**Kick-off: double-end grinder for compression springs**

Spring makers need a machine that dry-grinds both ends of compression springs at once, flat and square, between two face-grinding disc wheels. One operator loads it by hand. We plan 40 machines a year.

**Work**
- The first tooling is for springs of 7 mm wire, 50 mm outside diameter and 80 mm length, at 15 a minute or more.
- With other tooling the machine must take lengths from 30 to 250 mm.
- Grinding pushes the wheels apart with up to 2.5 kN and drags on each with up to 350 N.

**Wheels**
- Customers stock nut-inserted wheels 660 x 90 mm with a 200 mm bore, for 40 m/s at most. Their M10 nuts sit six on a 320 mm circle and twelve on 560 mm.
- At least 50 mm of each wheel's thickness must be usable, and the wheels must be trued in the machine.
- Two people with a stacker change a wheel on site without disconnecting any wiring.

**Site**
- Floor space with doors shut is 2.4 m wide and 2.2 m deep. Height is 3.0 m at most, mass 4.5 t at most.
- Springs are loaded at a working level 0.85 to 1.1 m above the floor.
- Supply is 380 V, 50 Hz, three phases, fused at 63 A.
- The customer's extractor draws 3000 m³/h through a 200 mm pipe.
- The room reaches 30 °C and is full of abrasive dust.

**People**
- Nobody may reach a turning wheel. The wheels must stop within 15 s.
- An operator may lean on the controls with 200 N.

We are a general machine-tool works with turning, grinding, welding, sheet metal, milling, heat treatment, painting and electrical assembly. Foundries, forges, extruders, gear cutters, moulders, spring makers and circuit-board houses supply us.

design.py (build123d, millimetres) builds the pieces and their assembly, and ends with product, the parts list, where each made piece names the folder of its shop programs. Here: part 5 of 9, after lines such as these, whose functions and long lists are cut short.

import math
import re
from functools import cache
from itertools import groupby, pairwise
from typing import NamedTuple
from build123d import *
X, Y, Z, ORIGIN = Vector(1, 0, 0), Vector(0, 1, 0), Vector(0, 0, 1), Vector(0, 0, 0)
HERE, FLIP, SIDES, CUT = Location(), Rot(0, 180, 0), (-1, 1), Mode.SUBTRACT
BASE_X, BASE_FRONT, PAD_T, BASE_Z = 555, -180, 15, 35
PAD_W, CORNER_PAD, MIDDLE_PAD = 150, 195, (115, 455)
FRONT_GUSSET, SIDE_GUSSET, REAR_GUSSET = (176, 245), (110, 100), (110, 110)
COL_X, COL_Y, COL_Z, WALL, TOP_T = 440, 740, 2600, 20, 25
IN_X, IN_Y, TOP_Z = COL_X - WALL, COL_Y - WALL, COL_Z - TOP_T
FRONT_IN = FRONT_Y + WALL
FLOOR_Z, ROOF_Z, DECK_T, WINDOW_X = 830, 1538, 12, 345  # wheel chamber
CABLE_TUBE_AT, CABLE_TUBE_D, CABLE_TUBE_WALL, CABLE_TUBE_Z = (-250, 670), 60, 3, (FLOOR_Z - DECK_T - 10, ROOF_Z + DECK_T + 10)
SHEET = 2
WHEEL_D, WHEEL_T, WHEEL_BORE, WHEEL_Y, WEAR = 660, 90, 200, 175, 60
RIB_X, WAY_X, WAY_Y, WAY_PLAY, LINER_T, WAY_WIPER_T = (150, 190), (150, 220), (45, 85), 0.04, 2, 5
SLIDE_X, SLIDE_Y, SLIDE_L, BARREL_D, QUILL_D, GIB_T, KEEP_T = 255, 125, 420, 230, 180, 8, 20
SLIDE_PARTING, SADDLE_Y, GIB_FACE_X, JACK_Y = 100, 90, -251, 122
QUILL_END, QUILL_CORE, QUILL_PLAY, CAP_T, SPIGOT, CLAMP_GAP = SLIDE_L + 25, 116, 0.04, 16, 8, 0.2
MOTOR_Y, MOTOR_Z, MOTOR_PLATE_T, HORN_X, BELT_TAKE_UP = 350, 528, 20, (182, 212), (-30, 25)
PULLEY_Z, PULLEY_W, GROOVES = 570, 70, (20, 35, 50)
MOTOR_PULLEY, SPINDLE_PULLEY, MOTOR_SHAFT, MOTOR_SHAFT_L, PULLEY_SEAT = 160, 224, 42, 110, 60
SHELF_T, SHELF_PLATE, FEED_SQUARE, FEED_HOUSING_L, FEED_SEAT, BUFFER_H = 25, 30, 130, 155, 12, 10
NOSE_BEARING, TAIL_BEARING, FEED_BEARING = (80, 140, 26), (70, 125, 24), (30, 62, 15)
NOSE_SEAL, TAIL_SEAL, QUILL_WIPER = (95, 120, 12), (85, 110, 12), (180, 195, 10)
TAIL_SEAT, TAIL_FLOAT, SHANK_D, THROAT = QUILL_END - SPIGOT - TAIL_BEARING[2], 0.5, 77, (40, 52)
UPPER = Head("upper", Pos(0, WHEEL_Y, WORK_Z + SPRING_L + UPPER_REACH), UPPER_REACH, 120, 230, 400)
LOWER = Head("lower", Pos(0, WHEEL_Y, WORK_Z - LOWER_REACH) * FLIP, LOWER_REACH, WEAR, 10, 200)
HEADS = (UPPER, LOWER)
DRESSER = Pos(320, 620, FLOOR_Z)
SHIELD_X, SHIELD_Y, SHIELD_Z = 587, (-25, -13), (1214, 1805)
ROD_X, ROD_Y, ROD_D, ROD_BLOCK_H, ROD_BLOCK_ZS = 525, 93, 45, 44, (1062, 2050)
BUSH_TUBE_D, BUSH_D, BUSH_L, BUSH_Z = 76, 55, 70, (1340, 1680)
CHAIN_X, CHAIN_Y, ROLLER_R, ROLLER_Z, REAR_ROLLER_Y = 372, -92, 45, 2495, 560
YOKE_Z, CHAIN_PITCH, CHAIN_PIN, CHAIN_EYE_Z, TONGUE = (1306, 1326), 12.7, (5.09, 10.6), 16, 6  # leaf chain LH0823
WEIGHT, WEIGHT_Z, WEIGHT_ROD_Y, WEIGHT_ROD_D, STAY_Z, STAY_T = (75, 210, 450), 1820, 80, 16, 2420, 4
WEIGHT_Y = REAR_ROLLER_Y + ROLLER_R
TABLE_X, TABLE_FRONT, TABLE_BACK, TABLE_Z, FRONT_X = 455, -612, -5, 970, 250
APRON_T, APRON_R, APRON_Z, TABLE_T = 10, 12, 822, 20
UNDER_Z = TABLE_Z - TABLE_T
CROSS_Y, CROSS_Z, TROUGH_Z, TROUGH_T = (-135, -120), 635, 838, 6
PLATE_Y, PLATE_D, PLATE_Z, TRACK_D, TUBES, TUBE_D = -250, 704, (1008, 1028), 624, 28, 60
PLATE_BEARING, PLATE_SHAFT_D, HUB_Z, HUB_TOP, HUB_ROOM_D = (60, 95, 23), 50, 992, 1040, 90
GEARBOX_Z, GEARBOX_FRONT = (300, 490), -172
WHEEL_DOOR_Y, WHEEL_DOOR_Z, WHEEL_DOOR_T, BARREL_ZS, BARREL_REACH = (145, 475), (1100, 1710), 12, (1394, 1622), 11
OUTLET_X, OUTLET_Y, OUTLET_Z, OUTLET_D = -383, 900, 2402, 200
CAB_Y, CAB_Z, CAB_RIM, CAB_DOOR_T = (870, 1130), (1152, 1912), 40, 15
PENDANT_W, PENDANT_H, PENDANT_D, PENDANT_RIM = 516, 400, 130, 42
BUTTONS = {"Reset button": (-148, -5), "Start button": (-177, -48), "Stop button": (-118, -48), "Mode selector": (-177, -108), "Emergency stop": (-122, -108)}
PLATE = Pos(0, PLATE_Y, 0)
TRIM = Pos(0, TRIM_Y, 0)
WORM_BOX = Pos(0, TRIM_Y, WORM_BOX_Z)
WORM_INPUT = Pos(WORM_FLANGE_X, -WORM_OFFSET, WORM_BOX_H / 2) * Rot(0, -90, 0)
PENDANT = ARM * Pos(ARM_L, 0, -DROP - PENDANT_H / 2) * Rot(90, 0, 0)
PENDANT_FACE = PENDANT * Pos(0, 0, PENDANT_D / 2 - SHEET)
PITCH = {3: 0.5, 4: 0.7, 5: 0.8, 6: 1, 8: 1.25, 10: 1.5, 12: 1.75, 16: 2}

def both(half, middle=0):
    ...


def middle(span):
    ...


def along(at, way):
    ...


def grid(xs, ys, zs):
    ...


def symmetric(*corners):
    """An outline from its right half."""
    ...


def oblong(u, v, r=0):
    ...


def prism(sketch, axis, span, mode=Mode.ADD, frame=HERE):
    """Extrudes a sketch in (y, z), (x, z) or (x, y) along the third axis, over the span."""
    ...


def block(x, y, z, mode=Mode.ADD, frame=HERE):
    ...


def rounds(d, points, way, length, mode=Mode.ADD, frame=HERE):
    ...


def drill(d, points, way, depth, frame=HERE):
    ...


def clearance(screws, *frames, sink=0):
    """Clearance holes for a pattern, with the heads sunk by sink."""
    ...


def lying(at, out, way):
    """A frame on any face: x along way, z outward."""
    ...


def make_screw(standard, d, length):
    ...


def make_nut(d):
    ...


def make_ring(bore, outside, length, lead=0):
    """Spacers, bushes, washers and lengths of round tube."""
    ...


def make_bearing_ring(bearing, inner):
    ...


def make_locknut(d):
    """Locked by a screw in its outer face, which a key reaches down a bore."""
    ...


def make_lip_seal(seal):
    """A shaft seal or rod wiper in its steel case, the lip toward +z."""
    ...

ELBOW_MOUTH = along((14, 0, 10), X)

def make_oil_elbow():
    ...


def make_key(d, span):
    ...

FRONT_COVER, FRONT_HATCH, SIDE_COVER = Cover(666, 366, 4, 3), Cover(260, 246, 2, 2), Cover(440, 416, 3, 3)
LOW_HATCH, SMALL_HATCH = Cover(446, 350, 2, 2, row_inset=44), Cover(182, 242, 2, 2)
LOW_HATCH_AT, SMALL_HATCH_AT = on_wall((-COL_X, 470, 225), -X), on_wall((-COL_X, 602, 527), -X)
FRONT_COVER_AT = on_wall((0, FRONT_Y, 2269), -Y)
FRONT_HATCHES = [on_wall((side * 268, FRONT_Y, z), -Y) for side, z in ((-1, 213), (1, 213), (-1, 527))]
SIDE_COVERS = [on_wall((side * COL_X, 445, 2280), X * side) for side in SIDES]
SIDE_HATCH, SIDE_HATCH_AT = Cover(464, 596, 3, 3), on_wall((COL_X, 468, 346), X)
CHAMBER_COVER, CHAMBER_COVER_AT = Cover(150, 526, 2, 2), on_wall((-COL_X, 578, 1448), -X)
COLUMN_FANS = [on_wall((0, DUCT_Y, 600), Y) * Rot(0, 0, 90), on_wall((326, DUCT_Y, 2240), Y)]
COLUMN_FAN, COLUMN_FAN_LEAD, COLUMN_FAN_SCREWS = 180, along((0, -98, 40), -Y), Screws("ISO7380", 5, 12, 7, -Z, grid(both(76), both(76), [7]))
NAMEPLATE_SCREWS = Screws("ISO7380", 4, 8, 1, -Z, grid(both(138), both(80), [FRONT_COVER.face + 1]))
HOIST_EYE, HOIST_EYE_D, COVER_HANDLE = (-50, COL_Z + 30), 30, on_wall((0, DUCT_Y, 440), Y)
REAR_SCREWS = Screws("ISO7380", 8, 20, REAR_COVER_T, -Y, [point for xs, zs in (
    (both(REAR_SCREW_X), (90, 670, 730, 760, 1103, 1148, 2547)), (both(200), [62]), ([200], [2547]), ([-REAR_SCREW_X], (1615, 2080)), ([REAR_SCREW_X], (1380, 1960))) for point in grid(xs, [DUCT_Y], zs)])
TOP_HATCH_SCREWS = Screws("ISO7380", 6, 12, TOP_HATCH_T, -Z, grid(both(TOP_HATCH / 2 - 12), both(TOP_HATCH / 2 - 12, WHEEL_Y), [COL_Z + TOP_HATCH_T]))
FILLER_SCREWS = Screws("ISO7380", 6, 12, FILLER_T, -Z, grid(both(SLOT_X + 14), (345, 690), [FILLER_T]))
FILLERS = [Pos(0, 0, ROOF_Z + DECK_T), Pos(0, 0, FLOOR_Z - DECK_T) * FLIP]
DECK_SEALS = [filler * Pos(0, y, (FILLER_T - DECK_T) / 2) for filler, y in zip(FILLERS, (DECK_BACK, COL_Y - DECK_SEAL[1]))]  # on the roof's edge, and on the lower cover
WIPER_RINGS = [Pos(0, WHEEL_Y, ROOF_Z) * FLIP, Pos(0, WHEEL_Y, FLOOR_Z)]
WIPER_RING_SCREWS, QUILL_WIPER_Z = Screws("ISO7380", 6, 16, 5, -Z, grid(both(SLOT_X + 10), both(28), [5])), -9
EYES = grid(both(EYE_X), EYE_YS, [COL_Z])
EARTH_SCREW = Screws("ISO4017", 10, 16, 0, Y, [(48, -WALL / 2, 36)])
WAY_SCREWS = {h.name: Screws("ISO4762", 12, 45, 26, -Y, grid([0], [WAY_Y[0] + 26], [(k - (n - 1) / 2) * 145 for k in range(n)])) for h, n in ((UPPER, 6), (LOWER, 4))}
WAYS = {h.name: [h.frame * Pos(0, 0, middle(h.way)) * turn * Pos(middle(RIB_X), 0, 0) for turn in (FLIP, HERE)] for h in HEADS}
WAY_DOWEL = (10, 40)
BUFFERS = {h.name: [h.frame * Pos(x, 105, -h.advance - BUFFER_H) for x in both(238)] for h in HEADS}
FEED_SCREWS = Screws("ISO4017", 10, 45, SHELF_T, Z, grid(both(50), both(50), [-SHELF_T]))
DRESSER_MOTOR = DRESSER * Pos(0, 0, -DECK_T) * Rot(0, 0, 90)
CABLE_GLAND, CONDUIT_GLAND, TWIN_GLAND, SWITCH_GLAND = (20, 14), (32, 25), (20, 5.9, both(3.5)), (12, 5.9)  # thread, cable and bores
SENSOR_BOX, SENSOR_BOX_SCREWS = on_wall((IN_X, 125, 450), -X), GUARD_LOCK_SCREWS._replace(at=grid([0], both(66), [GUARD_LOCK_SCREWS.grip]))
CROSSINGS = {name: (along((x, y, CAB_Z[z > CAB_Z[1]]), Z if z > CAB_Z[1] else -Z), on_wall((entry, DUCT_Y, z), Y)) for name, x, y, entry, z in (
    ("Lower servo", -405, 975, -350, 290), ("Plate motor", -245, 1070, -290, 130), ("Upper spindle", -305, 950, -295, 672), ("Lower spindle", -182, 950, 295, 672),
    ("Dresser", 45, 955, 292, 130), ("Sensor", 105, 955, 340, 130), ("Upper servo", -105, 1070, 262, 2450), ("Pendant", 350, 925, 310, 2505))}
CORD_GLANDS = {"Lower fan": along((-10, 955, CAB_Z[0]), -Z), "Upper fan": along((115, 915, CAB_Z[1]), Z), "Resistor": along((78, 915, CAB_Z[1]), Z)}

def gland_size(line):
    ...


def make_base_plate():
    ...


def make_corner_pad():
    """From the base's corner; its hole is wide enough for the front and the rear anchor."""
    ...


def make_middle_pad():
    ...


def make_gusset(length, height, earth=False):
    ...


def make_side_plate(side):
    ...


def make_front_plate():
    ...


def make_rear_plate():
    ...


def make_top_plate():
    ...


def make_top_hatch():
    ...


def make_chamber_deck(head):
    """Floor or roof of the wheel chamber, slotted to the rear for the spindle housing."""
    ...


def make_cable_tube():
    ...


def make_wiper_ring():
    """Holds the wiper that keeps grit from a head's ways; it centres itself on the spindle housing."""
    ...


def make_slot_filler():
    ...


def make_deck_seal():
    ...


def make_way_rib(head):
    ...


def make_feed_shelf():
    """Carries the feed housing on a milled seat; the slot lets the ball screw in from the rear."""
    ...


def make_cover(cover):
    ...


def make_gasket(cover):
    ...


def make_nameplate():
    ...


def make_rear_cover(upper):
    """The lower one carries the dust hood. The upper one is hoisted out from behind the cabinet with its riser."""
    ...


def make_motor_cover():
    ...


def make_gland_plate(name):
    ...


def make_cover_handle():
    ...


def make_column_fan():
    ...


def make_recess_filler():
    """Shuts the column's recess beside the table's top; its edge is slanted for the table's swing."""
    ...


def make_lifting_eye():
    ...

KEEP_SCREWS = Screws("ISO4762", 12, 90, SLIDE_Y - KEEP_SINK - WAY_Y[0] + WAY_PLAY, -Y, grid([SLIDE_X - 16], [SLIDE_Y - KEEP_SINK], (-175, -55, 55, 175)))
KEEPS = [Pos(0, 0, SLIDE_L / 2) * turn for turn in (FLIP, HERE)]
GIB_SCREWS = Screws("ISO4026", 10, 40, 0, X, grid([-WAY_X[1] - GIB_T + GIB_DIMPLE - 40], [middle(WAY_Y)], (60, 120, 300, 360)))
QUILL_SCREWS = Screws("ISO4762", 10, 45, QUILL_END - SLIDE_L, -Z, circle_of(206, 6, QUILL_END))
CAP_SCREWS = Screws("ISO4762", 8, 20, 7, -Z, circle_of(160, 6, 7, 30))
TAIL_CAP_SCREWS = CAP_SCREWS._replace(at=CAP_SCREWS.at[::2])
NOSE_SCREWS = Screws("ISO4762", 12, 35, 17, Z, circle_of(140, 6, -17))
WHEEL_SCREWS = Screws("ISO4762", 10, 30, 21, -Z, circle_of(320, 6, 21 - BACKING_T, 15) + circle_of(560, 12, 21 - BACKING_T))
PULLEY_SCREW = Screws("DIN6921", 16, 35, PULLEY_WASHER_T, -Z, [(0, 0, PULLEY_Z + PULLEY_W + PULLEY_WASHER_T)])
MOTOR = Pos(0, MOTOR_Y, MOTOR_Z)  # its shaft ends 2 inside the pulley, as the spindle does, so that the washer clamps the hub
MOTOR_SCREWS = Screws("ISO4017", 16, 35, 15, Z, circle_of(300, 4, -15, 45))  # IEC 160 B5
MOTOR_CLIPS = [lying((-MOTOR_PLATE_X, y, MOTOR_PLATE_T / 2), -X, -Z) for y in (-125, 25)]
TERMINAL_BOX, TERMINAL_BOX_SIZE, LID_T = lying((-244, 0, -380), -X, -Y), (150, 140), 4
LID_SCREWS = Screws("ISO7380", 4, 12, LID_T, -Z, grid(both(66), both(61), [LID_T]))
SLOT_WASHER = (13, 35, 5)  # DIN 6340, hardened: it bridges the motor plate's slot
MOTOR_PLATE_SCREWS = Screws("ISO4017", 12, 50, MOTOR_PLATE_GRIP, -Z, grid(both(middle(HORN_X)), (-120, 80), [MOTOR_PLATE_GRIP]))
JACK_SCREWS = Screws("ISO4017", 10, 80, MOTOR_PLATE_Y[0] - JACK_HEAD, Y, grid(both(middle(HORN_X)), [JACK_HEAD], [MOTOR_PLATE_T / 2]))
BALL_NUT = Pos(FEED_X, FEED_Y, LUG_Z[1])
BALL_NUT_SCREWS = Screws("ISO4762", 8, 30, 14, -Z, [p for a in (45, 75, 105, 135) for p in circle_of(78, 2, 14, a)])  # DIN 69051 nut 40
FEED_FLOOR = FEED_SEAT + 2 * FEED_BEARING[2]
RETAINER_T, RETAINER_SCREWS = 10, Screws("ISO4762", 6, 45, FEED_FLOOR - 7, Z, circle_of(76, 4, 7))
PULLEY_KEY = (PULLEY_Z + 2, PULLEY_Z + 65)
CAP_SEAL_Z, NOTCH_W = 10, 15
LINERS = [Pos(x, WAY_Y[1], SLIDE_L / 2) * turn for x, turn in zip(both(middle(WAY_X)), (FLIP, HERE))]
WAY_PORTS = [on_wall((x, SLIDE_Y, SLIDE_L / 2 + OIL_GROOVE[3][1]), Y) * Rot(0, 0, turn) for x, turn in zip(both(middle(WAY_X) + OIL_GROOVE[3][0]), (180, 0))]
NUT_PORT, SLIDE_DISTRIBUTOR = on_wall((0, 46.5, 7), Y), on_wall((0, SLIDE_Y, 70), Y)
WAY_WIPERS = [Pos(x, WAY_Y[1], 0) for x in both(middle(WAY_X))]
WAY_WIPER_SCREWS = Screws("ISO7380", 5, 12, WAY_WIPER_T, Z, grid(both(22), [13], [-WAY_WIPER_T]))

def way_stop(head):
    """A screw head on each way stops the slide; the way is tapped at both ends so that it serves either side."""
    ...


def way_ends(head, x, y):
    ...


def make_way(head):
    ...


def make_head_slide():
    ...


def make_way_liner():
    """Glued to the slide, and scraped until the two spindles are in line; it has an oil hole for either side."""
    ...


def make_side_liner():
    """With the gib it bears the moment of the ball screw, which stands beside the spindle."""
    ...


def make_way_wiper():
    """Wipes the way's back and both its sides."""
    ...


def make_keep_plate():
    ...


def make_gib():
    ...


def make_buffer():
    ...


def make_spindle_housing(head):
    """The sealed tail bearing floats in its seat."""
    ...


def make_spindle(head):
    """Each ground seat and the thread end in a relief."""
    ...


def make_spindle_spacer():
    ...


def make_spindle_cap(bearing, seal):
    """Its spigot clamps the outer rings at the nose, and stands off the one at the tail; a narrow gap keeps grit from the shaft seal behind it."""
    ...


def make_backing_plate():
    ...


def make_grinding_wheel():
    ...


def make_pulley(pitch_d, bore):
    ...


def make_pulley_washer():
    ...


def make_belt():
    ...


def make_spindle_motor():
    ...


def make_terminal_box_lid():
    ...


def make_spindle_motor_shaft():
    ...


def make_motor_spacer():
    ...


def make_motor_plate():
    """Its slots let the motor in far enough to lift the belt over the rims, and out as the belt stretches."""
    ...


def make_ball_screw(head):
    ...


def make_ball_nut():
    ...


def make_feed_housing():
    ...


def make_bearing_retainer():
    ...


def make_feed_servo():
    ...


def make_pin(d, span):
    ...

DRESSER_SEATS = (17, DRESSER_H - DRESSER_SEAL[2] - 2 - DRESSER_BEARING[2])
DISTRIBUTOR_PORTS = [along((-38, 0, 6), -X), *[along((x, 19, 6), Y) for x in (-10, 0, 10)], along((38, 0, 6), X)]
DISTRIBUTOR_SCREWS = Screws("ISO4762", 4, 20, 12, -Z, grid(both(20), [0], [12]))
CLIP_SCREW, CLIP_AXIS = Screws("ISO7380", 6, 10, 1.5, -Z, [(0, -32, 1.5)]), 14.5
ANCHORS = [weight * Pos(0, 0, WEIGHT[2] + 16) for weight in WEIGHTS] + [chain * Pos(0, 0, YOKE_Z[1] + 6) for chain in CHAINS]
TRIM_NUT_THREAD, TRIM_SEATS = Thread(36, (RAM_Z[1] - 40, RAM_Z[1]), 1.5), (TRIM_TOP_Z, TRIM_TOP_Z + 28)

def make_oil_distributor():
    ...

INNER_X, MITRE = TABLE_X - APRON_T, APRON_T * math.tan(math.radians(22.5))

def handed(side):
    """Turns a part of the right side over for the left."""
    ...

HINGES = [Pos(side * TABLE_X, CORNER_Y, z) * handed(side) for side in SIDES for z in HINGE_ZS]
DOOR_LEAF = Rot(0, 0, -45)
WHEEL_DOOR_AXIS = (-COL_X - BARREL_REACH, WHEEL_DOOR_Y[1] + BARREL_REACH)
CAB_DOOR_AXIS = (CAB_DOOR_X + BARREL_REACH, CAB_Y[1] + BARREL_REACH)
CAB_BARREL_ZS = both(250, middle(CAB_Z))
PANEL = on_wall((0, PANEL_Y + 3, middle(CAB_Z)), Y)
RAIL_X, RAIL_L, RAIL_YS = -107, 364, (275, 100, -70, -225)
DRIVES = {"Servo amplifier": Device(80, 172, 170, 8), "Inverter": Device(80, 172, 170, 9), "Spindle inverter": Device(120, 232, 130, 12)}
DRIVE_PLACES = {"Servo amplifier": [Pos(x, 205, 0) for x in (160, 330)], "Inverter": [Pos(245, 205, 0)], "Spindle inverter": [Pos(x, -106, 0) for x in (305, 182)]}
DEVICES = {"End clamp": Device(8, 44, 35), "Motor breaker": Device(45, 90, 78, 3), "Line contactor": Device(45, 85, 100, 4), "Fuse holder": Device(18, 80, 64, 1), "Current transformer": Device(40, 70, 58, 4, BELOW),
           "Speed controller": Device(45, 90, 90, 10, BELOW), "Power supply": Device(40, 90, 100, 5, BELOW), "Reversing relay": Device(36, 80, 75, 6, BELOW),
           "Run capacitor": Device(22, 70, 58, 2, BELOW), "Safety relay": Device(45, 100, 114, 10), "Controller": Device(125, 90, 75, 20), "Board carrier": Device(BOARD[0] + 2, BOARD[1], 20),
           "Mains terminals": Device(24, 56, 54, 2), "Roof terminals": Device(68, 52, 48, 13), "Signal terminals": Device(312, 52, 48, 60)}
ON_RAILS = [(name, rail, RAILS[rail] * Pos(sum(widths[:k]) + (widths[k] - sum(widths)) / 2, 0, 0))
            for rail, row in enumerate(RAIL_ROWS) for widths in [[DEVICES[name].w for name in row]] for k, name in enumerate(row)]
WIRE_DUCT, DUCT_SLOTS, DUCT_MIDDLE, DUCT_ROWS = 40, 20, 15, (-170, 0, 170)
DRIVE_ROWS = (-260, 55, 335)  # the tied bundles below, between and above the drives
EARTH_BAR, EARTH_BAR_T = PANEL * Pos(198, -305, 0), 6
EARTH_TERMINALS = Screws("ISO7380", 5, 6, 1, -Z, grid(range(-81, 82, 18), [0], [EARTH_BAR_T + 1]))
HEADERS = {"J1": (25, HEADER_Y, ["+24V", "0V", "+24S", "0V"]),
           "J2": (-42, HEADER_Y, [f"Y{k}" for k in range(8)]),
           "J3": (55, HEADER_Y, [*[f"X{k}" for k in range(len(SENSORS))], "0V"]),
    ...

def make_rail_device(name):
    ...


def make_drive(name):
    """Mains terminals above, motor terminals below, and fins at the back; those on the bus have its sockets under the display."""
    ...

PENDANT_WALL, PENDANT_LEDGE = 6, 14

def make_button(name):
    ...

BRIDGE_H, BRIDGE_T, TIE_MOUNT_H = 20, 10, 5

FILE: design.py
SENSOR_PORTS, SENSOR_BOX_LEAD = grid(both(14), (-45, -15, 15, 45), [SENSOR_BOX_SCREWS.grip]), along((0, -90, 12), -Y)


def seats(plates):
    """Each seat's plate and frame, from rows of plate, its normal, and {seat: (place, the cable's way)}."""
    return {name: (plate, lying(at, out, way)) for plate, out, places in plates for name, (at, way) in places.items()}


SEATS = {"Tie bridge": seats([
    ("Base plate-1", Z, {"base left rear": ((-290, 560, BASE_Z), Y), "base left": ((-290, 340, BASE_Z), Y), "base right rear": ((320, 560, BASE_Z), Y), "base right": ((320, 340, BASE_Z), Y),
                         "under belt left": ((-165, 305, BASE_Z), X), "under belt right": ((165, 305, BASE_Z), X)}),
    ("Right side plate-1", -X, {"lower loop": ((IN_X, 696, 500), Z), "dresser riser": ((IN_X, 245, 250), Z), "dresser top": ((IN_X, 245, 520), Z), "dresser leads": ((IN_X, 260, 740), Y)}),
    ("Left side plate-1", X, {"door lead rear": ((-IN_X, 500, 730), Y), "door lead front": ((-IN_X, 220, 740), Y), "upper loop": ((-IN_X, 170, 2130), Z)}),
    ("Front plate-1", Y, {"leads high": ((-222, FRONT_IN, 660), Z), "leads low": ((-222, FRONT_IN, 370), Z), "riser low": ((-290, FRONT_IN, 1740), Z), "riser high": ((-290, FRONT_IN, 2060), Z),
                          "oil loop": ((-230, FRONT_IN, 1695), Z), "pendant riser": ((325, FRONT_IN, 2390), Z)}),
    ("Chamber roof-1", Z, {"roof rear": ((-295, 460, ROOF_Z + DECK_T), Y), "roof front": ((-315, 240, ROOF_Z + DECK_T), Y)}),
    ("Top plate-1", -Z, {"top rear": ((305, 580, TOP_Z), Y), "top front": ((305, 230, TOP_Z), Y)}),
    ("Table top-1", -Z, {"table right": ((100, -555, UNDER_Z), X), "table middle": ((-45, -450, UNDER_Z), Y), "table left": ((-270, -185, UNDER_Z), X)}),
    ("Table wall-1", X, {"table loop": ((-INNER_X, -70, 840), Z)})]), "Tie mount": seats([
    ("Mounting panel-1", Y, {"panel low": ((350, PANEL.position.Y, 1340), Z), "panel high": ((350, PANEL.position.Y, 1700), Z)}),
    ("Cabinet roof-1", -Z, {"cabinet roof": ((-250, 1020, CAB_Z[1] - SHEET), X), "reactor feed": ((160, 1065, CAB_Z[1] - SHEET), X), "door feed": ((300, 1108, CAB_Z[1] - SHEET), X)}),
    ("Cabinet shell-1", -X, {"door loop": ((COL_X - SHEET, 1108, 1835), Z)}),
    ("Cabinet door-1", -Y, {"door": ((350, CAB_Y[1] + CAB_DOOR_T - SHEET, 1490), (0.5, 0, 1)), "door middle": ((130, CAB_Y[1] + CAB_DOOR_T - SHEET, 1450), X)}),
    ("Cabinet floor-1", Z, {"floor left": ((-260, 1025, CAB_Z[0] + SHEET), X), "floor middle": ((-30, 1025, CAB_Z[0] + SHEET), X), "floor right": ((285, 1030, CAB_Z[0] + SHEET), X),
                            "neutral": ((-170, 1102, CAB_Z[0] + SHEET), X)}),
    ("Cabinet shell-1", -Y, {"cabinet back": ((-330, CAB_Y[0], 1175), Z)}), ("Chamber cover-1", -X, {"spare loop": ((-COL_X - CHAMBER_COVER.face, 516, 1300), Z)}),
    ("Left side plate-1", -X, {"wall low": ((-COL_X, 672, 1400), Z), "wall middle": ((-COL_X, 672, 1700), Z), "wall high": ((-COL_X, 597, 1965), Y)}),
    ("Chamber roof-1", Z, {"door lead roof": ((-350, 310, ROOF_Z + DECK_T), (1, 8, 0))}),
    ("Shield plate-1", Y, {"shield feed": ((-462, SHIELD_Y[1], 1780), Z), "shield left": ((-150, SHIELD_Y[1], 1650), X), "shield right": ((150, SHIELD_Y[1], 1650), X),
                           "shield slot": ((-418, SHIELD_Y[1], 1740), X), "left bush": ((-500, SHIELD_Y[1], 1715), X), "right bush": ((500, SHIELD_Y[1], 1715), X)}),
    ("Shield plate-1", -Y, {"behind sleeve": ((400, SHIELD_Y[0], 1620), Z)}), ("Plate gearmotor-1", -Y, {"gearbox": ((-5, PLATE_Y + GEARBOX_FRONT, 468), (1, 0, -0.4))}),
    ("Head slide-1", Y, {"slide back": ((-190, WHEEL_Y + SLIDE_Y, 1750), X)}), ("Head slide-1", -X, {"slide side": ((GIB_FACE_X, 248, 1770), Y)})])
    | {"pendant": ("Pendant top-1", PENDANT * lying((-150, PENDANT_H / 2 - PENDANT_WALL, -20), -Y, X))}}
FLOOR_DISTRIBUTOR = lying((-330, 610, FLOOR_Z - DECK_T), -Z, Y)


def make_tie_bridge():
    with BuildPart() as part:
        prism(symmetric((10, BRIDGE_H - BRIDGE_T, 3), (10, 0), (30, 0), (30, 5), (20, 5, 3), (20, BRIDGE_H, 6)), "y", both(BRIDGE_T / 2))
    return part.part


def make_tie_mount():
    with BuildPart() as part:
        prism(oblong(both(10), both(10), 2), "z", (0, 1.5))
        block(both(5), both(3), (0, TIE_MOUNT_H))
        block(both(2.6), both(3), (1.5, TIE_MOUNT_H - 1.5), CUT)
    return part.part


def make_sensor_box():
    with BuildPart() as part:
        prism(oblong(both(27), both(75), 6), "z", (0, SENSOR_BOX_SCREWS.grip))
        rounds(18, [ORIGIN], -Z, 15, frame=SENSOR_BOX_LEAD)
        drill(12, SENSOR_PORTS, -Z, 10)  # M12 sockets
        rounds(8, SENSOR_PORTS, -Z, 10)
        clearance(SENSOR_BOX_SCREWS)
    return part.part


# ---------------------------------------------------------------- assembly

PLACES, COPIES, FASTENERS = {}, {}, {}
# Further uses of one and the same bought part
SAME_PART = {use: piece for piece, uses in {
    "Oil elbow": ("Way oil elbow", "Feed oil elbow", "Bush oil elbow", "Gib oil elbow"), "Oil distributor": ("Head oil distributor", "Floor distributor"),
    "Distributor screw": ("Head distributor screw", "Floor distributor screw", "Lamp screw"),
    "Gib nut": ("Belt jack nut", "Cabinet nut"), "Anchor nut": ("Weight rod nut",), "Latch nut": ("Pendant nut", "Side rail nut"), "Stub nut": ("Earth nut",), "Clinch nut": ("Resistor nut",),
    "Rail screw": ("Duct screw", "Earth terminal screw"), "Device screw": ("Lid screw", "Resistor screw"),
    "Conduit clip": ("Wall clip", "Motor clip"), "Clip screw": ("Wall clip screw", "Motor clip screw", "Riser screw"), "Guard lock screw": ("Sensor box screw", "Gate lock screw"),
    "Guard lock": ("Gate lock",), "Guard lock bolt": ("Gate lock bolt",), "Grease nipple": ("Spindle nipple",), "Panel boss": ("Reactor boss",),
    "Mounting panel screw": ("Gate stop screw", "Reactor screw"), "Encoder screw": ("Board screw",), "Earth bar screw": ("Amplifier screw",),
    "Conduit gland": ("Box gland", "Shield gland", *[f"{name} gland" for name in CROSSINGS if gland_size(name) == CONDUIT_GLAND]),
    "Cable gland": ("Plate motor gland",), "Cord gland": ("Pedal gland", "Extractor gland", *[f"{name} gland" for name in CORD_GLANDS]),
    "Cover screw": ("Hatch screw", "Filler screw", "Cleanout screw", "Side leaf screw", "Door leaf screw", "Canopy screw", "Top hatch screw"), "Guard screw": ("Stay screw", "Pane screw"),
    "Cabinet screw": ("Strap screw", "Dresser housing screw", "Shoe screw", "Loading plate screw"), "Nose cap screw": ("Tail cap screw",),
    "Wheel screw": ("Carrier gib screw", "Trim housing screw", "Wall joint screw"), "Backing plate screw": ("Table foot screw",), "Way screw": ("Rod cap screw", "Table rest screw", "Ram screw"),
    "Wiper screw": ("Stool screw", "Lubricator screw", "Swivel screw", "Handle screw", "Stub screw", "Ram guide screw"), "Nut flange screw": ("Sleeve screw",),
    "Way wiper screw": ("Column fan screw", "Door fan screw"), "Gearbox screw": ("Dresser arm screw",), "Shield screw": ("Hub screw",), "Pendant screw": ("Nameplate screw",),
    "Hub key": ("Dresser key",), **{f"Plate {part}": (f"Dresser {part}",) for part in ("seal", "locknut", "bearing inner", "bearing outer")},
    "Hinge nut strip": ("Side nut strip", "Door nut strip")}.items() for use in uses}


def copies(use, shape, *places):
    """The piece at its places; the copies are noted under their use for the lists of product."""
    piece = SAME_PART.get(use, use)
    for place in places or [HERE]:
        PLACES.setdefault(piece, []).append(place)
        COPIES.setdefault(use, []).append(f"{piece}-{len(PLACES[piece])}")
    return [place * shape for place in places or [HERE]]


def screws(name, pattern, *frames):
    FASTENERS[SAME_PART.get(name, name)] = f"{pattern.standard} M{pattern.d}x{pattern.length}", pattern.length
    return copies(name, make_screw(*pattern[:3]), *pattern.places(*frames))


def nuts(name, d, places):
    FASTENERS[SAME_PART.get(name, name)] = f"ISO4032 M{d}", 1.6 * d
    return copies(name, make_nut(d), *places)


def rail_places(name):
    return [place for device, _, place in ON_RAILS if device == name]


def rail_devices(name):
    return copies(name, make_rail_device(name), *rail_places(name))


def panel_drives(name):
    return copies(name, make_drive(name), *[PANEL * place for place in DRIVE_PLACES[name]])


def button(name):
    return copies(name, make_button(name), PENDANT_FACE * Pos(*BUTTONS[name]))


def up(z):
    return Pos(0, 0, z)


def in_heads(*places):
    return [head.frame * place for head in HEADS for place in places or [HERE]]


def in_feeds(*places):
    return [head.feed * place for head in HEADS for place in places or [HERE]]


def every(*names):
    return [copy for name in names for copy in COPIES[name]]


def half(k, *names):
    """The first (upper, left) or second (lower, right) half of these pieces' copies."""
    return [copy for name in names for n in [len(COPIES[name]) // 2] for copy in every(name)[k * n:(k + 1) * n]]


def piece_of(copy):
    return copy.rpartition("-")[0]


def place_of(copy):
    return PLACES[piece_of(copy)][int(copy.rpartition("-")[2]) - 1]


def spot(frame, *at):
    return list((frame * Pos(*at or ORIGIN)).position)


def way_of(frame, way=Z):
    return (frame * Pos(way)).position - frame.position


def put(what, way=None, travel=100):
    what = every(what) if what in list(COPIES) else [what] if isinstance(what, str) else what
    if isinstance(way, list):
        return {"put": what, "path": [list(move) for move in way]}
    return {"put": what} if way is None else {"put": what, "from": list(way), "travel": travel}


def fasten(fasteners, *then, travel=None):
    """Steps that bring screws and nuts in along their own axes; then: the further moves of their way out."""
    steps = {}
    for copy in every(fasteners) if isinstance(fasteners, str) else fasteners:
        name = piece_of(copy)
        way = way_of(place_of(copy)) * (travel or FASTENERS[name][1] + 1)
        steps.setdefault((name, *(round(v, 5) for v in way)), []).append(copy)
    return [put(group, [way, *then]) for (_, *way), group in steps.items()]


def seated(piece, *plates):
    """The tie bridges or tie mounts on these plates."""
    return [copy for copy, (plate, _) in zip(every(piece), SEATS[piece].values()) if plate in plates]


def seating(piece, *plates):
    return [put(copy, way_of(place_of(copy)), 30) for copy in seated(piece, *plates)]


def bearing(name, k, way, travel):
    return put([every(f"{name} {ring}")[k - 1] for ring in ("inner", "outer")], way, travel)


def group(name, *steps):
    return {"group": name, "steps": list(steps)}


def made(material, finish, *names, **more):
    return {name: {"folder": name.lower().replace(" ", "_"), "material": material, "finish": finish, **more} for name in names}


def bought(what, material, finish, grams, **more):
    """grams: the mass of each part of the unit, by its name."""
    return {name: {"bought": what, "material": material, "finish": finish, "grams": mass, **more} for name, mass in grams.items()}


def thread(male, d, span, pitch=None, at=(0, 0)):
    return {"male": male, "d": d, "pitch": pitch or PITCH[d], "from": [*at, span[0]], "to": [*at, span[1]]}


def toleranced(face, *seats, position=0.03, ra=0.8):
    """A round piece. Datum A is the face at (radius, z), and B the first of its seats (diameter, z, band on the size as drawn)."""
    features = [{"at": [-d / 2, 0, z], "size": band, "position": position, "ra": ra} for d, z, band in seats]
    return {"general": "ISO 2768-mK", "datums": [[-face[0], 0, face[1]], features[0]["at"]], "features": features}


def joint(name, kind, on, at, axis, span=None, **more):
    return {"name": name, "type": kind, "on": on, "moves": name, "at": list(at), "axis": list(axis), **({"range": list(span)} if span else {}), **more}


def joined(how, first, *others):
    """Joins one copy to all of the others, or as many copies one to one."""
    others = [copy for other in others for copy in (every(other) if isinstance(other, str) else other)]
    firsts = every(first) if first in COPIES else [first]
    return [[firsts[k * len(firsts) // len(others)], other, how] for k, other in enumerate(others)]


def line(d, finish, *points):
    """A chain through points (body, place, direction)."""
    return {"d": d, "finish": finish, "through": [[body, list(at), list(way)] for body, at, way in points]}


# ---------------------------------------------------------------- harnesses

STANDS_OUT = {"ferrule": 5, "ring": 11, "RJ45": 22, "M12": 40, "M17": 52, "M23": 64}
COLOURS = {"PE": "green-yellow", "N": "blue", "0V": "blue", "+24V": "brown", "+24F": "brown"}
CONDUIT, BOND, OIL_LINE = "conduit 18", "6 mm2 green-yellow", 4
CORNER_CUT = 4  # what a dressed bend saves on a square corner


class Stop(NamedTuple):
    """An end or a hold of a harness: where its free length begins, the way it points, and its entry."""
    name: str
    at: Vector
    way: Vector
    kind: str
    entry: dict


def end(name, copy, by, mouth=HERE, pins=None, **more):
    """mouth and pins lie in the copy's own frame; the wires leave along the mouth's z."""
    frame = place_of(copy)
    at, out = (frame * mouth).position, way_of(frame * mouth)
    if pins:
        more["pins"] = {str(k): spot(frame, *p) for k, p in (pins.items() if isinstance(pins, dict) else enumerate(pins, 1))}
        at = sum(map(Vector, more["pins"].values()), ORIGIN) / len(pins)
    entry = {"on": copy, "by": by, "at": list(at), "out": list(out), "row": list(way_of(frame * mouth, X)), **more}
    return Stop(name, at + out * STANDS_OUT.get(by.split()[0], 0), out, "ends", entry)


def loose_end(name, by, at, way, **more):
    return Stop(name, Vector(at), way, "ends", {"by": by, "at": list(at), "out" if by == "open" else "along": list(way), **more})


def hold(name, at, way, **how):
    way = Vector(way).normalized()
    return Stop(name, Vector(at), way, "holds", {**how, "at": list(at), "along": list(way)})


def gland(use, k=0, bore=0):
    copy = every(use)[k]
    return hold(copy, spot(place_of(copy), bore, 0, 18), way_of(place_of(copy)), by=copy)


def clip(use, k):
    copy = every(use)[k]
    return hold(copy, spot(place_of(copy), 0, 0, CLIP_AXIS), way_of(place_of(copy), X), by=copy)


def tied(name, d, flank=0, **more):
    """A bundle d across, tied on top of a bridge or mount, or to a bridge's flank."""
    piece = next(piece for piece in SEATS if name in SEATS[piece])
    copy, top = every(piece)[list(SEATS[piece]).index(name)], BRIDGE_H if piece == "Tie bridge" else TIE_MOUNT_H
    at = (0, flank * (BRIDGE_T + d) / 2, top - BRIDGE_T / 2) if flank else (0, 0, top + d / 2)
    return hold(name, spot(place_of(copy), *at), way_of(place_of(copy), X), tie=copy, **more)


def free_length(start, points, finish, dressed):
    """Straight from point to point round short bends if it is dressed, and in arcs if it springs."""
    steps = [b - a for a, b in pairwise([start.at, *map(Vector, points), finish.at])]
    first, last = (stop.way * math.copysign(1, stop.way.dot(step)) for stop, step in ((start, steps[0]), (finish, steps[-1])))
    ways = [first, *[a / a.length ** 2 + b / b.length ** 2 for a, b in pairwise(steps)], last]
    if dressed:
        return round(sum(step.length for step in steps) - sum(min(a.get_angle(b) / 90, 1) ** 3 * CORNER_CUT for a, b in pairwise(steps)))
    bows = [math.radians(step.get_angle(a) + step.get_angle(b)) / 2 for step, (a, b) in zip(steps, pairwise(ways))]
    return round(sum(step.length * (bow / math.sin(bow) if bow else 1) for step, bow in zip(steps, bows)))


def run(*via, **more):
    """Ends and holds in turn, with the points that lead the way between them. Each span is cut to the length of that way, unless a number gives it."""
    marks = [k for k, item in enumerate(via) if isinstance(item, Stop)]
    words = [via[0].name]
    for i, j in zip(marks, marks[1:]):
        lengths, points = [v for v in via[i + 1:j] if isinstance(v, int)], [list(v) for v in via[i + 1:j] if not isinstance(v, int)]
        words += [*(lengths or [free_length(via[i], points, via[j], more.get("dressed"))]), *points, via[j].name]
    return [via[k] for k in marks], {"via": words, **more}


def cable(kind, d, first, second, nets="", amps=0.1):
    """Its cores join the pins of the two ends in turn; a dash passes a pin over. amps: for all cores, or by net."""
    pins = [list(stop.entry.get("pins") or map(str, range(1, 20))) for stop in (first, second)]
    cores = [[net, a, b, COLOURS.get(net, "black"), 0 if net == "PE" else amps[k] if isinstance(amps, list) else amps]
             for k, (net, a, b) in enumerate(zip(re.sub(r":\w+", "", nets).split(), *pins)) if net != "-"]
    return {"kind": kind, "d": d, "from": first.name, "to": second.name, **({"cores": cores} if cores else {})}


def harness(name, runs, cables=(), wires=(), after="Foot switch-1"):
    stops = {kind: {stop.name: stop.entry for those, _ in runs for stop in those if stop.kind == kind} for kind in ("ends", "holds")}
    return {"name": name, "after": after, **stops, "runs": [words for _, words in runs], "cables": list(cables), "wires": list(wires)}


def lead(name, kind, d, *runs, nets="", amps=0.1, **more):
    """A harness of one cable or tube, from the start of its first run to the finish of its last."""
    return harness(name, runs, [cable(kind, d, runs[0][0][0], runs[-1][0][-1], nets, amps)], **more)


def mouths(copy, side):
    """Where the wires meet a device on the panel, from below (-1) or above (1)."""
    if piece_of(copy) == "Earth bar":
        return [(x, 0, EARTH_BAR_T) for x, _, _ in EARTH_TERMINALS.at]
    device = (DEVICES | DRIVES)[piece_of(copy)]
    return grid(device.terminals, [side * device.h / 2], [device.level])


def terminal_end(copy, side, poles):
    by, row = ("ring M5", Z) if piece_of(copy) == "Earth bar" else ("ferrule", X)
    return end(f"{copy} {'above' if side > 0 else 'below'} {poles[0] + 1}", copy, by, lying(ORIGIN, Y * side, row), {k + 1: mouths(copy, side)[k] for k in poles})


def header_end(ref):
    return Stop(ref, Vector(spot(place_of("Interface board-1"), *HEADERS[ref][:2], 24)), Y, "ends", {"board": "Interface board-1", "ref": ref})


def stud_end(k, out):
    copy = f"Earth stud-{k}"
    return end(copy, copy, "ring M6", lying((0, 0, 2), way_of(place_of(copy).inverse(), out), Z))


def bond(name, *via, **more):
    return harness(name, [run(*via, **more)], wires=[["PE", *[f"{stop.name}.{next(iter(stop.entry.get('pins', '1')))}" for stop in (via[0], via[-1])], BOND]])


def oil_line(name, *runs, kind="white PA hose 4x2.5", **more):
    return lead(f"{name} oil line", kind, OIL_LINE, *runs, **more)


def oil_end(use, k, port=None):
    """A port of a distributor, or an elbow."""
    copy = every(use)[k]
    return end(copy, copy, "fitting", ELBOW_MOUTH if port is None else DISTRIBUTOR_PORTS[port])


def duct_slot(at):
    return RAIL_X + DUCT_SLOTS * round((spot(PANEL.inverse(), *at)[0] - RAIL_X) / DUCT_SLOTS)


def duct_runs(ends, depth, trunk):
    """From each (end, its side) through the nearest slot into the duct, where the bundle lies at this depth and changes rows in the side duct trunk (-1 or 1).

    Beside the ducts, tied bundles serve the drives.
    """
    ducts, reach, spans = [DUCT_MIDDLE + y for y in DUCT_ROWS], (RAIL_L + WIRE_DUCT) / 2, []
    for stop, side in ends:
        (_, y, z), x = spot(PANEL.inverse(), *stop.at), duct_slot(stop.at)
        row = min((level for level in (DRIVE_ROWS if x > RAIL_X + reach else ducts) if (level - y) * side > 0), key=lambda level: abs(level - y))
        spans.append([(row, x), spot(PANEL, x, row - side * WIRE_DUCT / 2, z), stop])
    rows = sorted({span[0][0] for span in spans})
    spurs = [(row, min(ducts, key=lambda level: abs(level - row))) for row in rows if row in DRIVE_ROWS]
    for a, b in pairwise(rows) if trunk > 0 else [*pairwise(ducts), *spurs]:
        x = RAIL_X + reach * (trunk if a in ducts else 1)
        spans.append([(a, x), (b, x)])
    nodes = sorted({node for span in spans for node in span if type(node) is tuple})
    spans += [[a, b] for a, b in pairwise(nodes) if a[0] == b[0]]
    for k, node in enumerate(nodes):
        at, meeting = spot(PANEL, node[1], node[0], depth), [span for span in spans if node in span]
        if len(meeting) == 2:
            first, second = (span if span[0] == node else span[::-1] for span in meeting)
            spans = [span for span in spans if span not in meeting] + [[*first[:0:-1], at, *second[1:]]]
        else:
            for span in meeting:
                span[span.index(node)] = hold(f"breakout {k + 1}", at, Z if abs(node[1] - RAIL_X) == reach else X)
    return [run(*span, dressed=True) for span in spans]


def panel_harness(name, plan, sizes, depth, trunk):
    """Wires each net or branch that matches a pattern of sizes from terminal to terminal, in the order of the plan."""
    links, last = [], {}
    for unit, sides in plan.items():
        for side, nets in zip(SIDES, sides):
            for k, branch in enumerate(nets.split()):
                net = branch.split(":")[0]
                size = next((size for pattern, size in sizes.items() if re.fullmatch(pattern, net) or re.fullmatch(pattern, branch)), None)
                if size and branch in last and last[branch][:2] != (unit, side):
                    links.append((net, last[branch], (unit, side, k), size))
                last[branch] = unit, side, k

    def bunch(terminal):
        unit, side, k = terminal
        return unit, side, unit in HEADERS or duct_slot(spot(place_of(unit), *mouths(unit, side)[k]))

    ends, pins = [], {}
    for (unit, side, _), those in groupby(sorted({terminal for _, *pair, _ in links for terminal in pair}), bunch):
        poles = [k for _, _, k in those]
        stop = header_end(unit) if unit in HEADERS else terminal_end(unit, side, poles)
        ends.append((stop, side))
        pins |= {(unit, side, k): f"{stop.name}.{k + 1}" for k in poles}
    return harness(name, duct_runs(ends, depth, trunk), wires=[[net, pins[a], pins[b], *size] for net, a, b, size in links], after="Earth bar screw-2")


if __name__ == "__main__":
    wheel_axis = Pos(0, WHEEL_Y, 0)
    way_dowels = [way * along(p, Y) for head in HEADS for way in WAYS[head.name] for p in way_ends(head, 0, WAY_Y[0] - WAY_DOWEL[1] / 2)]
    noses = [head.frame * up(head.nose) for head in HEADS]
    nose_caps = [head.frame * up(head.quill) * FLIP for head in HEADS]
    nose_seats = [head.frame * up(head.seat + k * NOSE_BEARING[2]) for head in HEADS for k in (0, 1)]
    tail_seats = in_heads(up(TAIL_SEAT))
    feed_seats = in_feeds(up(FEED_SEAT), up(FEED_SEAT + FEED_BEARING[2]))
    dresser = DRESSER * Rot(0, 0, 90)
    dresser_seats = [DRESSER * up(z) for z in DRESSER_SEATS]
    trim_seats = [TRIM * up(z) for z in TRIM_SEATS]
    plate_seats = [PLATE * up(z) for z in (CROSS_Z, UNDER_Z - PLATE_BEARING[2])]
    small_motors = [WORM_BOX * WORM_INPUT, DRESSER_MOTOR]
    weight_rods = [Pos(p) for p in grid(both(CHAIN_X), both(WEIGHT_ROD_Y, WEIGHT_Y), [ROOF_Z + DECK_T])]
    bellows = [(BUSH_Z[1], ROD_BLOCK_ZS[1] - ROD_BLOCK_H / 2), (ROD_BLOCK_ZS[0] + ROD_BLOCK_H / 2, BUSH_Z[0])]
    chain_pins = [anchor * lying((-CHAIN_PIN[1] / 2, 0, CHAIN_EYE_Z), X, Y) for anchor in ANCHORS]
    door_leaves = [hinge * DOOR_LEAF for hinge in HINGES]
    barrels = [Pos(*WHEEL_DOOR_AXIS, z) for z in BARREL_ZS] + [Pos(*CAB_DOOR_AXIS, z) * Rot(0, 0, -90) for z in CAB_BARREL_ZS]
    outlet = along((OUTLET_X, OUTLET_Y, OUTLET_Z), X)
    carrier, = rail_places("Board carrier")
    pendant_back = PENDANT * FLIP * up(PENDANT_D / 2 - SHEET)
    conduits = [name for name in CROSSINGS if gland_size(name) == CONDUIT_GLAND]
    motor_clips = [UPPER.frame * MOTOR * clip for clip in MOTOR_CLIPS]

    assembly = Compound(children=[
        *copies("Corner pad", make_corner_pad(), *[Pos(s * BASE_X, y, PAD_T / 2) * handed(s) * Rot(turn, 0, 0) for s in SIDES for y, turn in ((BASE_FRONT, 0), (COL_Y, 180))]),  # Corner pad
        *copies("Middle pad", make_middle_pad(), *[Pos(x, 0, 0) for x in both(BASE_X - PAD_W / 2)]),  # Middle pad
        *copies("Base plate", make_base_plate()),  # Base plate
        *copies("Left side plate", make_side_plate(-1)),  # Left side plate
        *copies("Right side plate", make_side_plate(1)),  # Right side plate
        *copies("Front plate", make_front_plate()),  # Front plate
        *copies("Rear plate", make_rear_plate()),  # Rear plate
        *copies("Top plate", make_top_plate()),  # Top plate
        *copies("Chamber roof", make_chamber_deck(UPPER)),  # Chamber roof
        *copies("Chamber floor", make_chamber_deck(LOWER)),  # Chamber floor
        *copies("Cable tube", make_cable_tube(), Pos(*CABLE_TUBE_AT, CABLE_TUBE_Z[0])),  # Cable tube
        *copies("Upper way rib", make_way_rib(UPPER), *[Pos(x, 0, 0) for x in both(middle(RIB_X))]),  # Upper way rib
        *copies("Lower way rib", make_way_rib(LOWER), *[Pos(x, 0, 0) for x in both(middle(RIB_X))]),  # Lower way rib
        *copies("Feed shelf", make_feed_shelf(), *[head.frame * up(head.shelf) for head in HEADS]),  # Feed shelf
        *copies("Recess filler", make_recess_filler(), *[up(TABLE_Z - TABLE_T / 2) * handed(s) for s in SIDES]),  # Recess filler
        *copies("Front gusset", make_gusset(*FRONT_GUSSET), *[Pos(x, 0, BASE_Z) * Rot(0, 0, -90) for x in both(COL_X - WALL / 2)]),  # Front gusset
        *copies("Side gusset", make_gusset(*SIDE_GUSSET), *[Pos(s * COL_X, 14, BASE_Z) * Rot(0, 0, 90 - 90 * s) for s in SIDES]),  # Side gusset
        *copies("Rear gusset", make_gusset(*REAR_GUSSET, earth=True), *[Pos(s * COL_X, COL_Y - 14, BASE_Z) * Rot(0, 0, 90 - 90 * s) for s in SIDES]),  # Rear gusset
        *screws("Earth screw", EARTH_SCREW, Pos(-COL_X - 2 * EARTH_SCREW.at[0][0], COL_Y - 14, BASE_Z)),  # Earth screw
        *copies("Lifting eye", make_lifting_eye(), *[Pos(p) * Rot(0, 0, -25) for p in EYES]),  # Lifting eye
        *copies("Front cover", make_cover(FRONT_COVER), FRONT_COVER_AT),  # Front cover
        *copies("Front hatch", make_cover(FRONT_HATCH), *FRONT_HATCHES),  # Front hatch
        *copies("Side cover", make_cover(SIDE_COVER), *SIDE_COVERS),  # Side cover
        *copies("Side hatch", make_cover(SIDE_HATCH), SIDE_HATCH_AT),  # Side hatch
        *copies("Low hatch", make_cover(LOW_HATCH), LOW_HATCH_AT),  # Low hatch
        *copies("Small hatch", make_cover(SMALL_HATCH), SMALL_HATCH_AT),  # Small hatch
        *copies("Chamber cover", make_cover(CHAMBER_COVER), CHAMBER_COVER_AT),  # Chamber cover
        *copies("Front cover gasket", make_gasket(FRONT_COVER), FRONT_COVER_AT),  # Front cover gasket
        *copies("Front hatch gasket", make_gasket(FRONT_HATCH), *FRONT_HATCHES),  # Front hatch gasket
        *copies("Side cover gasket", make_gasket(SIDE_COVER), *SIDE_COVERS),  # Side cover gasket
        *copies("Side hatch gasket", make_gasket(SIDE_HATCH), SIDE_HATCH_AT),  # Side hatch gasket
        *copies("Low hatch gasket", make_gasket(LOW_HATCH), LOW_HATCH_AT),  # Low hatch gasket
        *copies("Small hatch gasket", make_gasket(SMALL_HATCH), SMALL_HATCH_AT),  # Small hatch gasket
        *copies("Chamber cover gasket", make_gasket(CHAMBER_COVER), CHAMBER_COVER_AT),  # Chamber cover gasket
        *screws("Cover screw", FRONT_COVER.screws, FRONT_COVER_AT),  # Cover screw
        *screws("Hatch screw", FRONT_HATCH.screws, *FRONT_HATCHES),  # Cover screw
        *screws("Cover screw", SIDE_COVER.screws, *SIDE_COVERS),  # Cover screw
        *screws("Cover screw", SIDE_HATCH.screws, SIDE_HATCH_AT),  # Cover screw
        *screws("Cover screw", LOW_HATCH.screws, LOW_HATCH_AT),  # Cover screw
        *screws("Cover screw", SMALL_HATCH.screws, SMALL_HATCH_AT),  # Cover screw
        *screws("Hatch screw", CHAMBER_COVER.screws, CHAMBER_COVER_AT),  # Cover screw
        *copies("Nameplate", make_nameplate(), FRONT_COVER_AT),  # Nameplate
        *screws("Nameplate screw", NAMEPLATE_SCREWS, FRONT_COVER_AT),  # Pendant screw
        *copies("Lower rear cover", make_rear_cover(False)),  # Lower rear cover
        *copies("Upper rear cover", make_rear_cover(True)),  # Upper rear cover
        *copies("Motor cover", make_motor_cover()),  # Motor cover
        *copies("Cover handle", make_cover_handle(), COVER_HANDLE),  # Cover handle
        *copies("Left gland plate", make_gland_plate("Left")),  # Left gland plate
        *copies("Right gland plate", make_gland_plate("Right")),  # Right gland plate
        *copies("Upper gland plate", make_gland_plate("Upper")),  # Upper gland plate
        *copies("Deck seal", make_deck_seal(), *DECK_SEALS),  # Deck seal
        *copies("Top hatch", make_top_hatch()),  # Top hatch

        *screws("Top hatch screw", TOP_HATCH_SCREWS),  # Cover screw
        *screws("Rear cover screw", REAR_SCREWS),  # Rear cover screw
        *copies("Column fan", make_column_fan(), *COLUMN_FANS),  # Column fan
        *screws("Column fan screw", COLUMN_FAN_SCREWS, *COLUMN_FANS),  # Way wiper screw
        *copies("Slot filler", make_slot_filler(), *FILLERS),  # Slot filler
        *screws("Filler screw", FILLER_SCREWS, *FILLERS),  # Cover screw
        *copies("Wiper ring", make_wiper_ring(), *WIPER_RINGS),  # Wiper ring
        *copies("Housing wiper", make_lip_seal(QUILL_WIPER), *[ring * up(QUILL_WIPER_Z) for ring in WIPER_RINGS]),  # Housing wiper
        *screws("Wiper ring screw", WIPER_RING_SCREWS, *WIPER_RINGS),  # Wiper ring screw

        *copies("Upper way", make_way(UPPER), *WAYS["upper"]),  # Upper way
        *copies("Lower way", make_way(LOWER), *WAYS["lower"]),  # Lower way
        *copies("Way dowel", make_pin(WAY_DOWEL[0], (0, WAY_DOWEL[1])), *way_dowels),  # Way dowel
        *[s for head in HEADS for s in screws("Way screw", WAY_SCREWS[head.name], *WAYS[head.name])],  # Way screw
        *[s for head in HEADS for s in screws("Way stop screw", way_stop(head), head.frame)],  # Way stop screw
        *copies("Head buffer", make_buffer(), *BUFFERS["upper"], *BUFFERS["lower"]),  # Head buffer
        *copies("Head slide", make_head_slide(), *in_heads()),  # Head slide
        *copies("Way liner", make_way_liner(), *in_heads(*LINERS)),  # Way liner
        *copies("Side liner", make_side_liner(), *in_heads()),  # Side liner
        *copies("Way wiper", make_way_wiper(), *in_heads(*WAY_WIPERS)),  # Way wiper
        *screws("Way wiper screw", WAY_WIPER_SCREWS, *in_heads(*WAY_WIPERS)),  # Way wiper screw
        *copies("Head oil distributor", make_oil_distributor(), *in_heads(SLIDE_DISTRIBUTOR)),  # Oil distributor
        *screws("Head distributor screw", DISTRIBUTOR_SCREWS, *in_heads(SLIDE_DISTRIBUTOR)),  # Distributor screw
        *copies("Way oil elbow", make_oil_elbow(), *in_heads(*WAY_PORTS)),  # Oil elbow
        *copies("Feed oil elbow", make_oil_elbow(), *in_heads(BALL_NUT * NUT_PORT)),  # Oil elbow
        *copies("Keep plate", make_keep_plate(), *in_heads(*KEEPS)),  # Keep plate
        *screws("Keep plate screw", KEEP_SCREWS, *in_heads(*KEEPS)),  # Keep plate screw
        *copies("Gib", make_gib(), *in_heads()),  # Gib
        *screws("Gib screw", GIB_SCREWS, *in_heads()),  # Gib screw
        *nuts("Gib nut", GIB_SCREWS.d, in_heads(*[along((GIB_FACE_X, y, z), -X) for _, y, z in GIB_SCREWS.at])),  # Gib nut
        *copies("Upper spindle housing", make_spindle_housing(UPPER), UPPER.frame),  # Upper spindle housing
        *copies("Lower spindle housing", make_spindle_housing(LOWER), LOWER.frame),  # Lower spindle housing
        *screws("Spindle housing screw", QUILL_SCREWS, *in_heads()),  # Spindle housing screw
        *copies("Upper spindle", make_spindle(UPPER), UPPER.frame),  # Upper spindle
        *copies("Lower spindle", make_spindle(LOWER), LOWER.frame),  # Lower spindle
        *copies("Nose bearing inner", make_bearing_ring(NOSE_BEARING, True), *nose_seats),  # Nose bearing inner
        *copies("Nose bearing outer", make_bearing_ring(NOSE_BEARING, False), *nose_seats),  # Nose bearing outer
        *copies("Spindle locknut", make_locknut(NOSE_BEARING[0]), *[seat * up(NOSE_BEARING[2]) for seat in nose_seats[1::2]]),  # Spindle locknut
        *copies("Tail bearing inner", make_bearing_ring(TAIL_BEARING, True), *tail_seats),  # Tail bearing inner
        *copies("Tail bearing outer", make_bearing_ring(TAIL_BEARING, False), *tail_seats),  # Tail bearing outer
        *copies("Spindle spacer", make_spindle_spacer(), *in_heads(up(QUILL_END - SPIGOT))),  # Spindle spacer
        *copies("Nose cap", make_spindle_cap(NOSE_BEARING, NOSE_SEAL), *nose_caps),  # Nose cap
        *copies("Nose seal", make_lip_seal(NOSE_SEAL), *[cap * up(CAP_SEAL_Z) * FLIP for cap in nose_caps]),  # Nose seal
        *screws("Nose cap screw", CAP_SCREWS, *nose_caps),  # Nose cap screw
        *copies("Tail cap", make_spindle_cap(TAIL_BEARING, TAIL_SEAL), *in_heads(up(QUILL_END))),  # Tail cap
        *copies("Tail seal", make_lip_seal(TAIL_SEAL), *in_heads(up(QUILL_END + CAP_SEAL_Z) * FLIP)),  # Tail seal
        *screws("Tail cap screw", TAIL_CAP_SCREWS, *in_heads(up(QUILL_END))),  # Nose cap screw
        *copies("Backing plate", make_backing_plate(), *noses),  # Backing plate
        *screws("Backing plate screw", NOSE_SCREWS, *noses),  # Backing plate screw
        *copies("Grinding wheel", make_grinding_wheel(), *noses),  # Grinding wheel
        *screws("Wheel screw", WHEEL_SCREWS, *noses),  # Wheel screw
        *copies("Spindle key", make_key(PULLEY_SEAT, PULLEY_KEY), *in_heads()),  # Spindle key
        *copies("Spindle pulley", make_pulley(SPINDLE_PULLEY, PULLEY_SEAT), *in_heads(up(PULLEY_Z))),  # Spindle pulley
        *copies("Motor pulley", make_pulley(MOTOR_PULLEY, MOTOR_SHAFT), *in_heads(Pos(0, MOTOR_Y, PULLEY_Z))),  # Motor pulley
        *copies("Pulley washer", make_pulley_washer(), *in_heads(*[Pos(0, y, PULLEY_Z + PULLEY_W) for y in (0, MOTOR_Y)])),  # Pulley washer
        *screws("Pulley screw", PULLEY_SCREW, *in_heads(HERE, Pos(0, MOTOR_Y, 0))),  # Pulley screw
        *copies("Belt", make_belt(), *in_heads(up(PULLEY_Z))),  # Belt
        *copies("Spindle motor", make_spindle_motor(), *in_heads(MOTOR)),  # Spindle motor
        *copies("Spindle motor shaft", make_spindle_motor_shaft(), *in_heads(MOTOR)),  # Spindle motor shaft
        *copies("Terminal box lid", make_terminal_box_lid(), *in_heads(MOTOR * TERMINAL_BOX)),  # Terminal box lid
        *screws("Lid screw", LID_SCREWS, *in_heads(MOTOR * TERMINAL_BOX)),  # Device screw
        *copies("Motor spacer", make_motor_spacer(), *in_heads(MOTOR)),  # Motor spacer
        *screws("Motor screw", MOTOR_SCREWS, *in_heads(MOTOR)),  # Motor screw
        *copies("Motor plate", make_motor_plate(), *in_heads(MOTOR)),  # Motor plate
        *screws("Motor plate screw", MOTOR_PLATE_SCREWS, *in_heads(MOTOR)),  # Motor plate screw
        *copies("Slot washer", make_ring(*SLOT_WASHER), *[head * up(-SLOT_WASHER[2]) for head in PLACES["Motor plate screw"]]),  # Slot washer
        *screws("Belt jack screw", JACK_SCREWS, *in_heads(MOTOR)),  # Belt jack screw
        *nuts("Belt jack nut", JACK_SCREWS.d, [seat * FLIP for seat in JACK_SCREWS.nuts(*in_heads(MOTOR))]),  # Gib nut
        *copies("Upper ball screw", make_ball_screw(UPPER), UPPER.feed),  # Upper ball screw
        *copies("Lower ball screw", make_ball_screw(LOWER), LOWER.feed),  # Lower ball screw
        *copies("Ball nut", make_ball_nut(), *in_heads(BALL_NUT)),  # Ball nut
        *screws("Nut flange screw", BALL_NUT_SCREWS, *in_heads(BALL_NUT)),  # Nut flange screw
        *copies("Feed housing", make_feed_housing(), *in_feeds()),  # Feed housing
        *screws("Feed housing screw", FEED_SCREWS, *in_feeds()),  # Feed housing screw
        *copies("Feed bearing inner", make_bearing_ring(FEED_BEARING, True), *feed_seats),  # Feed bearing inner
        *copies("Feed bearing outer", make_bearing_ring(FEED_BEARING, False), *feed_seats),  # Feed bearing outer
        *copies("Feed locknut", make_locknut(FEED_BEARING[0]), *in_feeds(up(FEED_FLOOR))),  # Feed locknut
        *copies("Bearing retainer", make_bearing_retainer(), *in_feeds()),  # Bearing retainer
        *screws("Retainer screw", RETAINER_SCREWS, *in_feeds()),  # Retainer screw
        *copies("Feed coupling", make_ring(22, 55, 70), *in_feeds(up(60))),  # Feed coupling
        *copies("Feed servo", make_feed_servo(), *in_feeds()),  # Feed servo
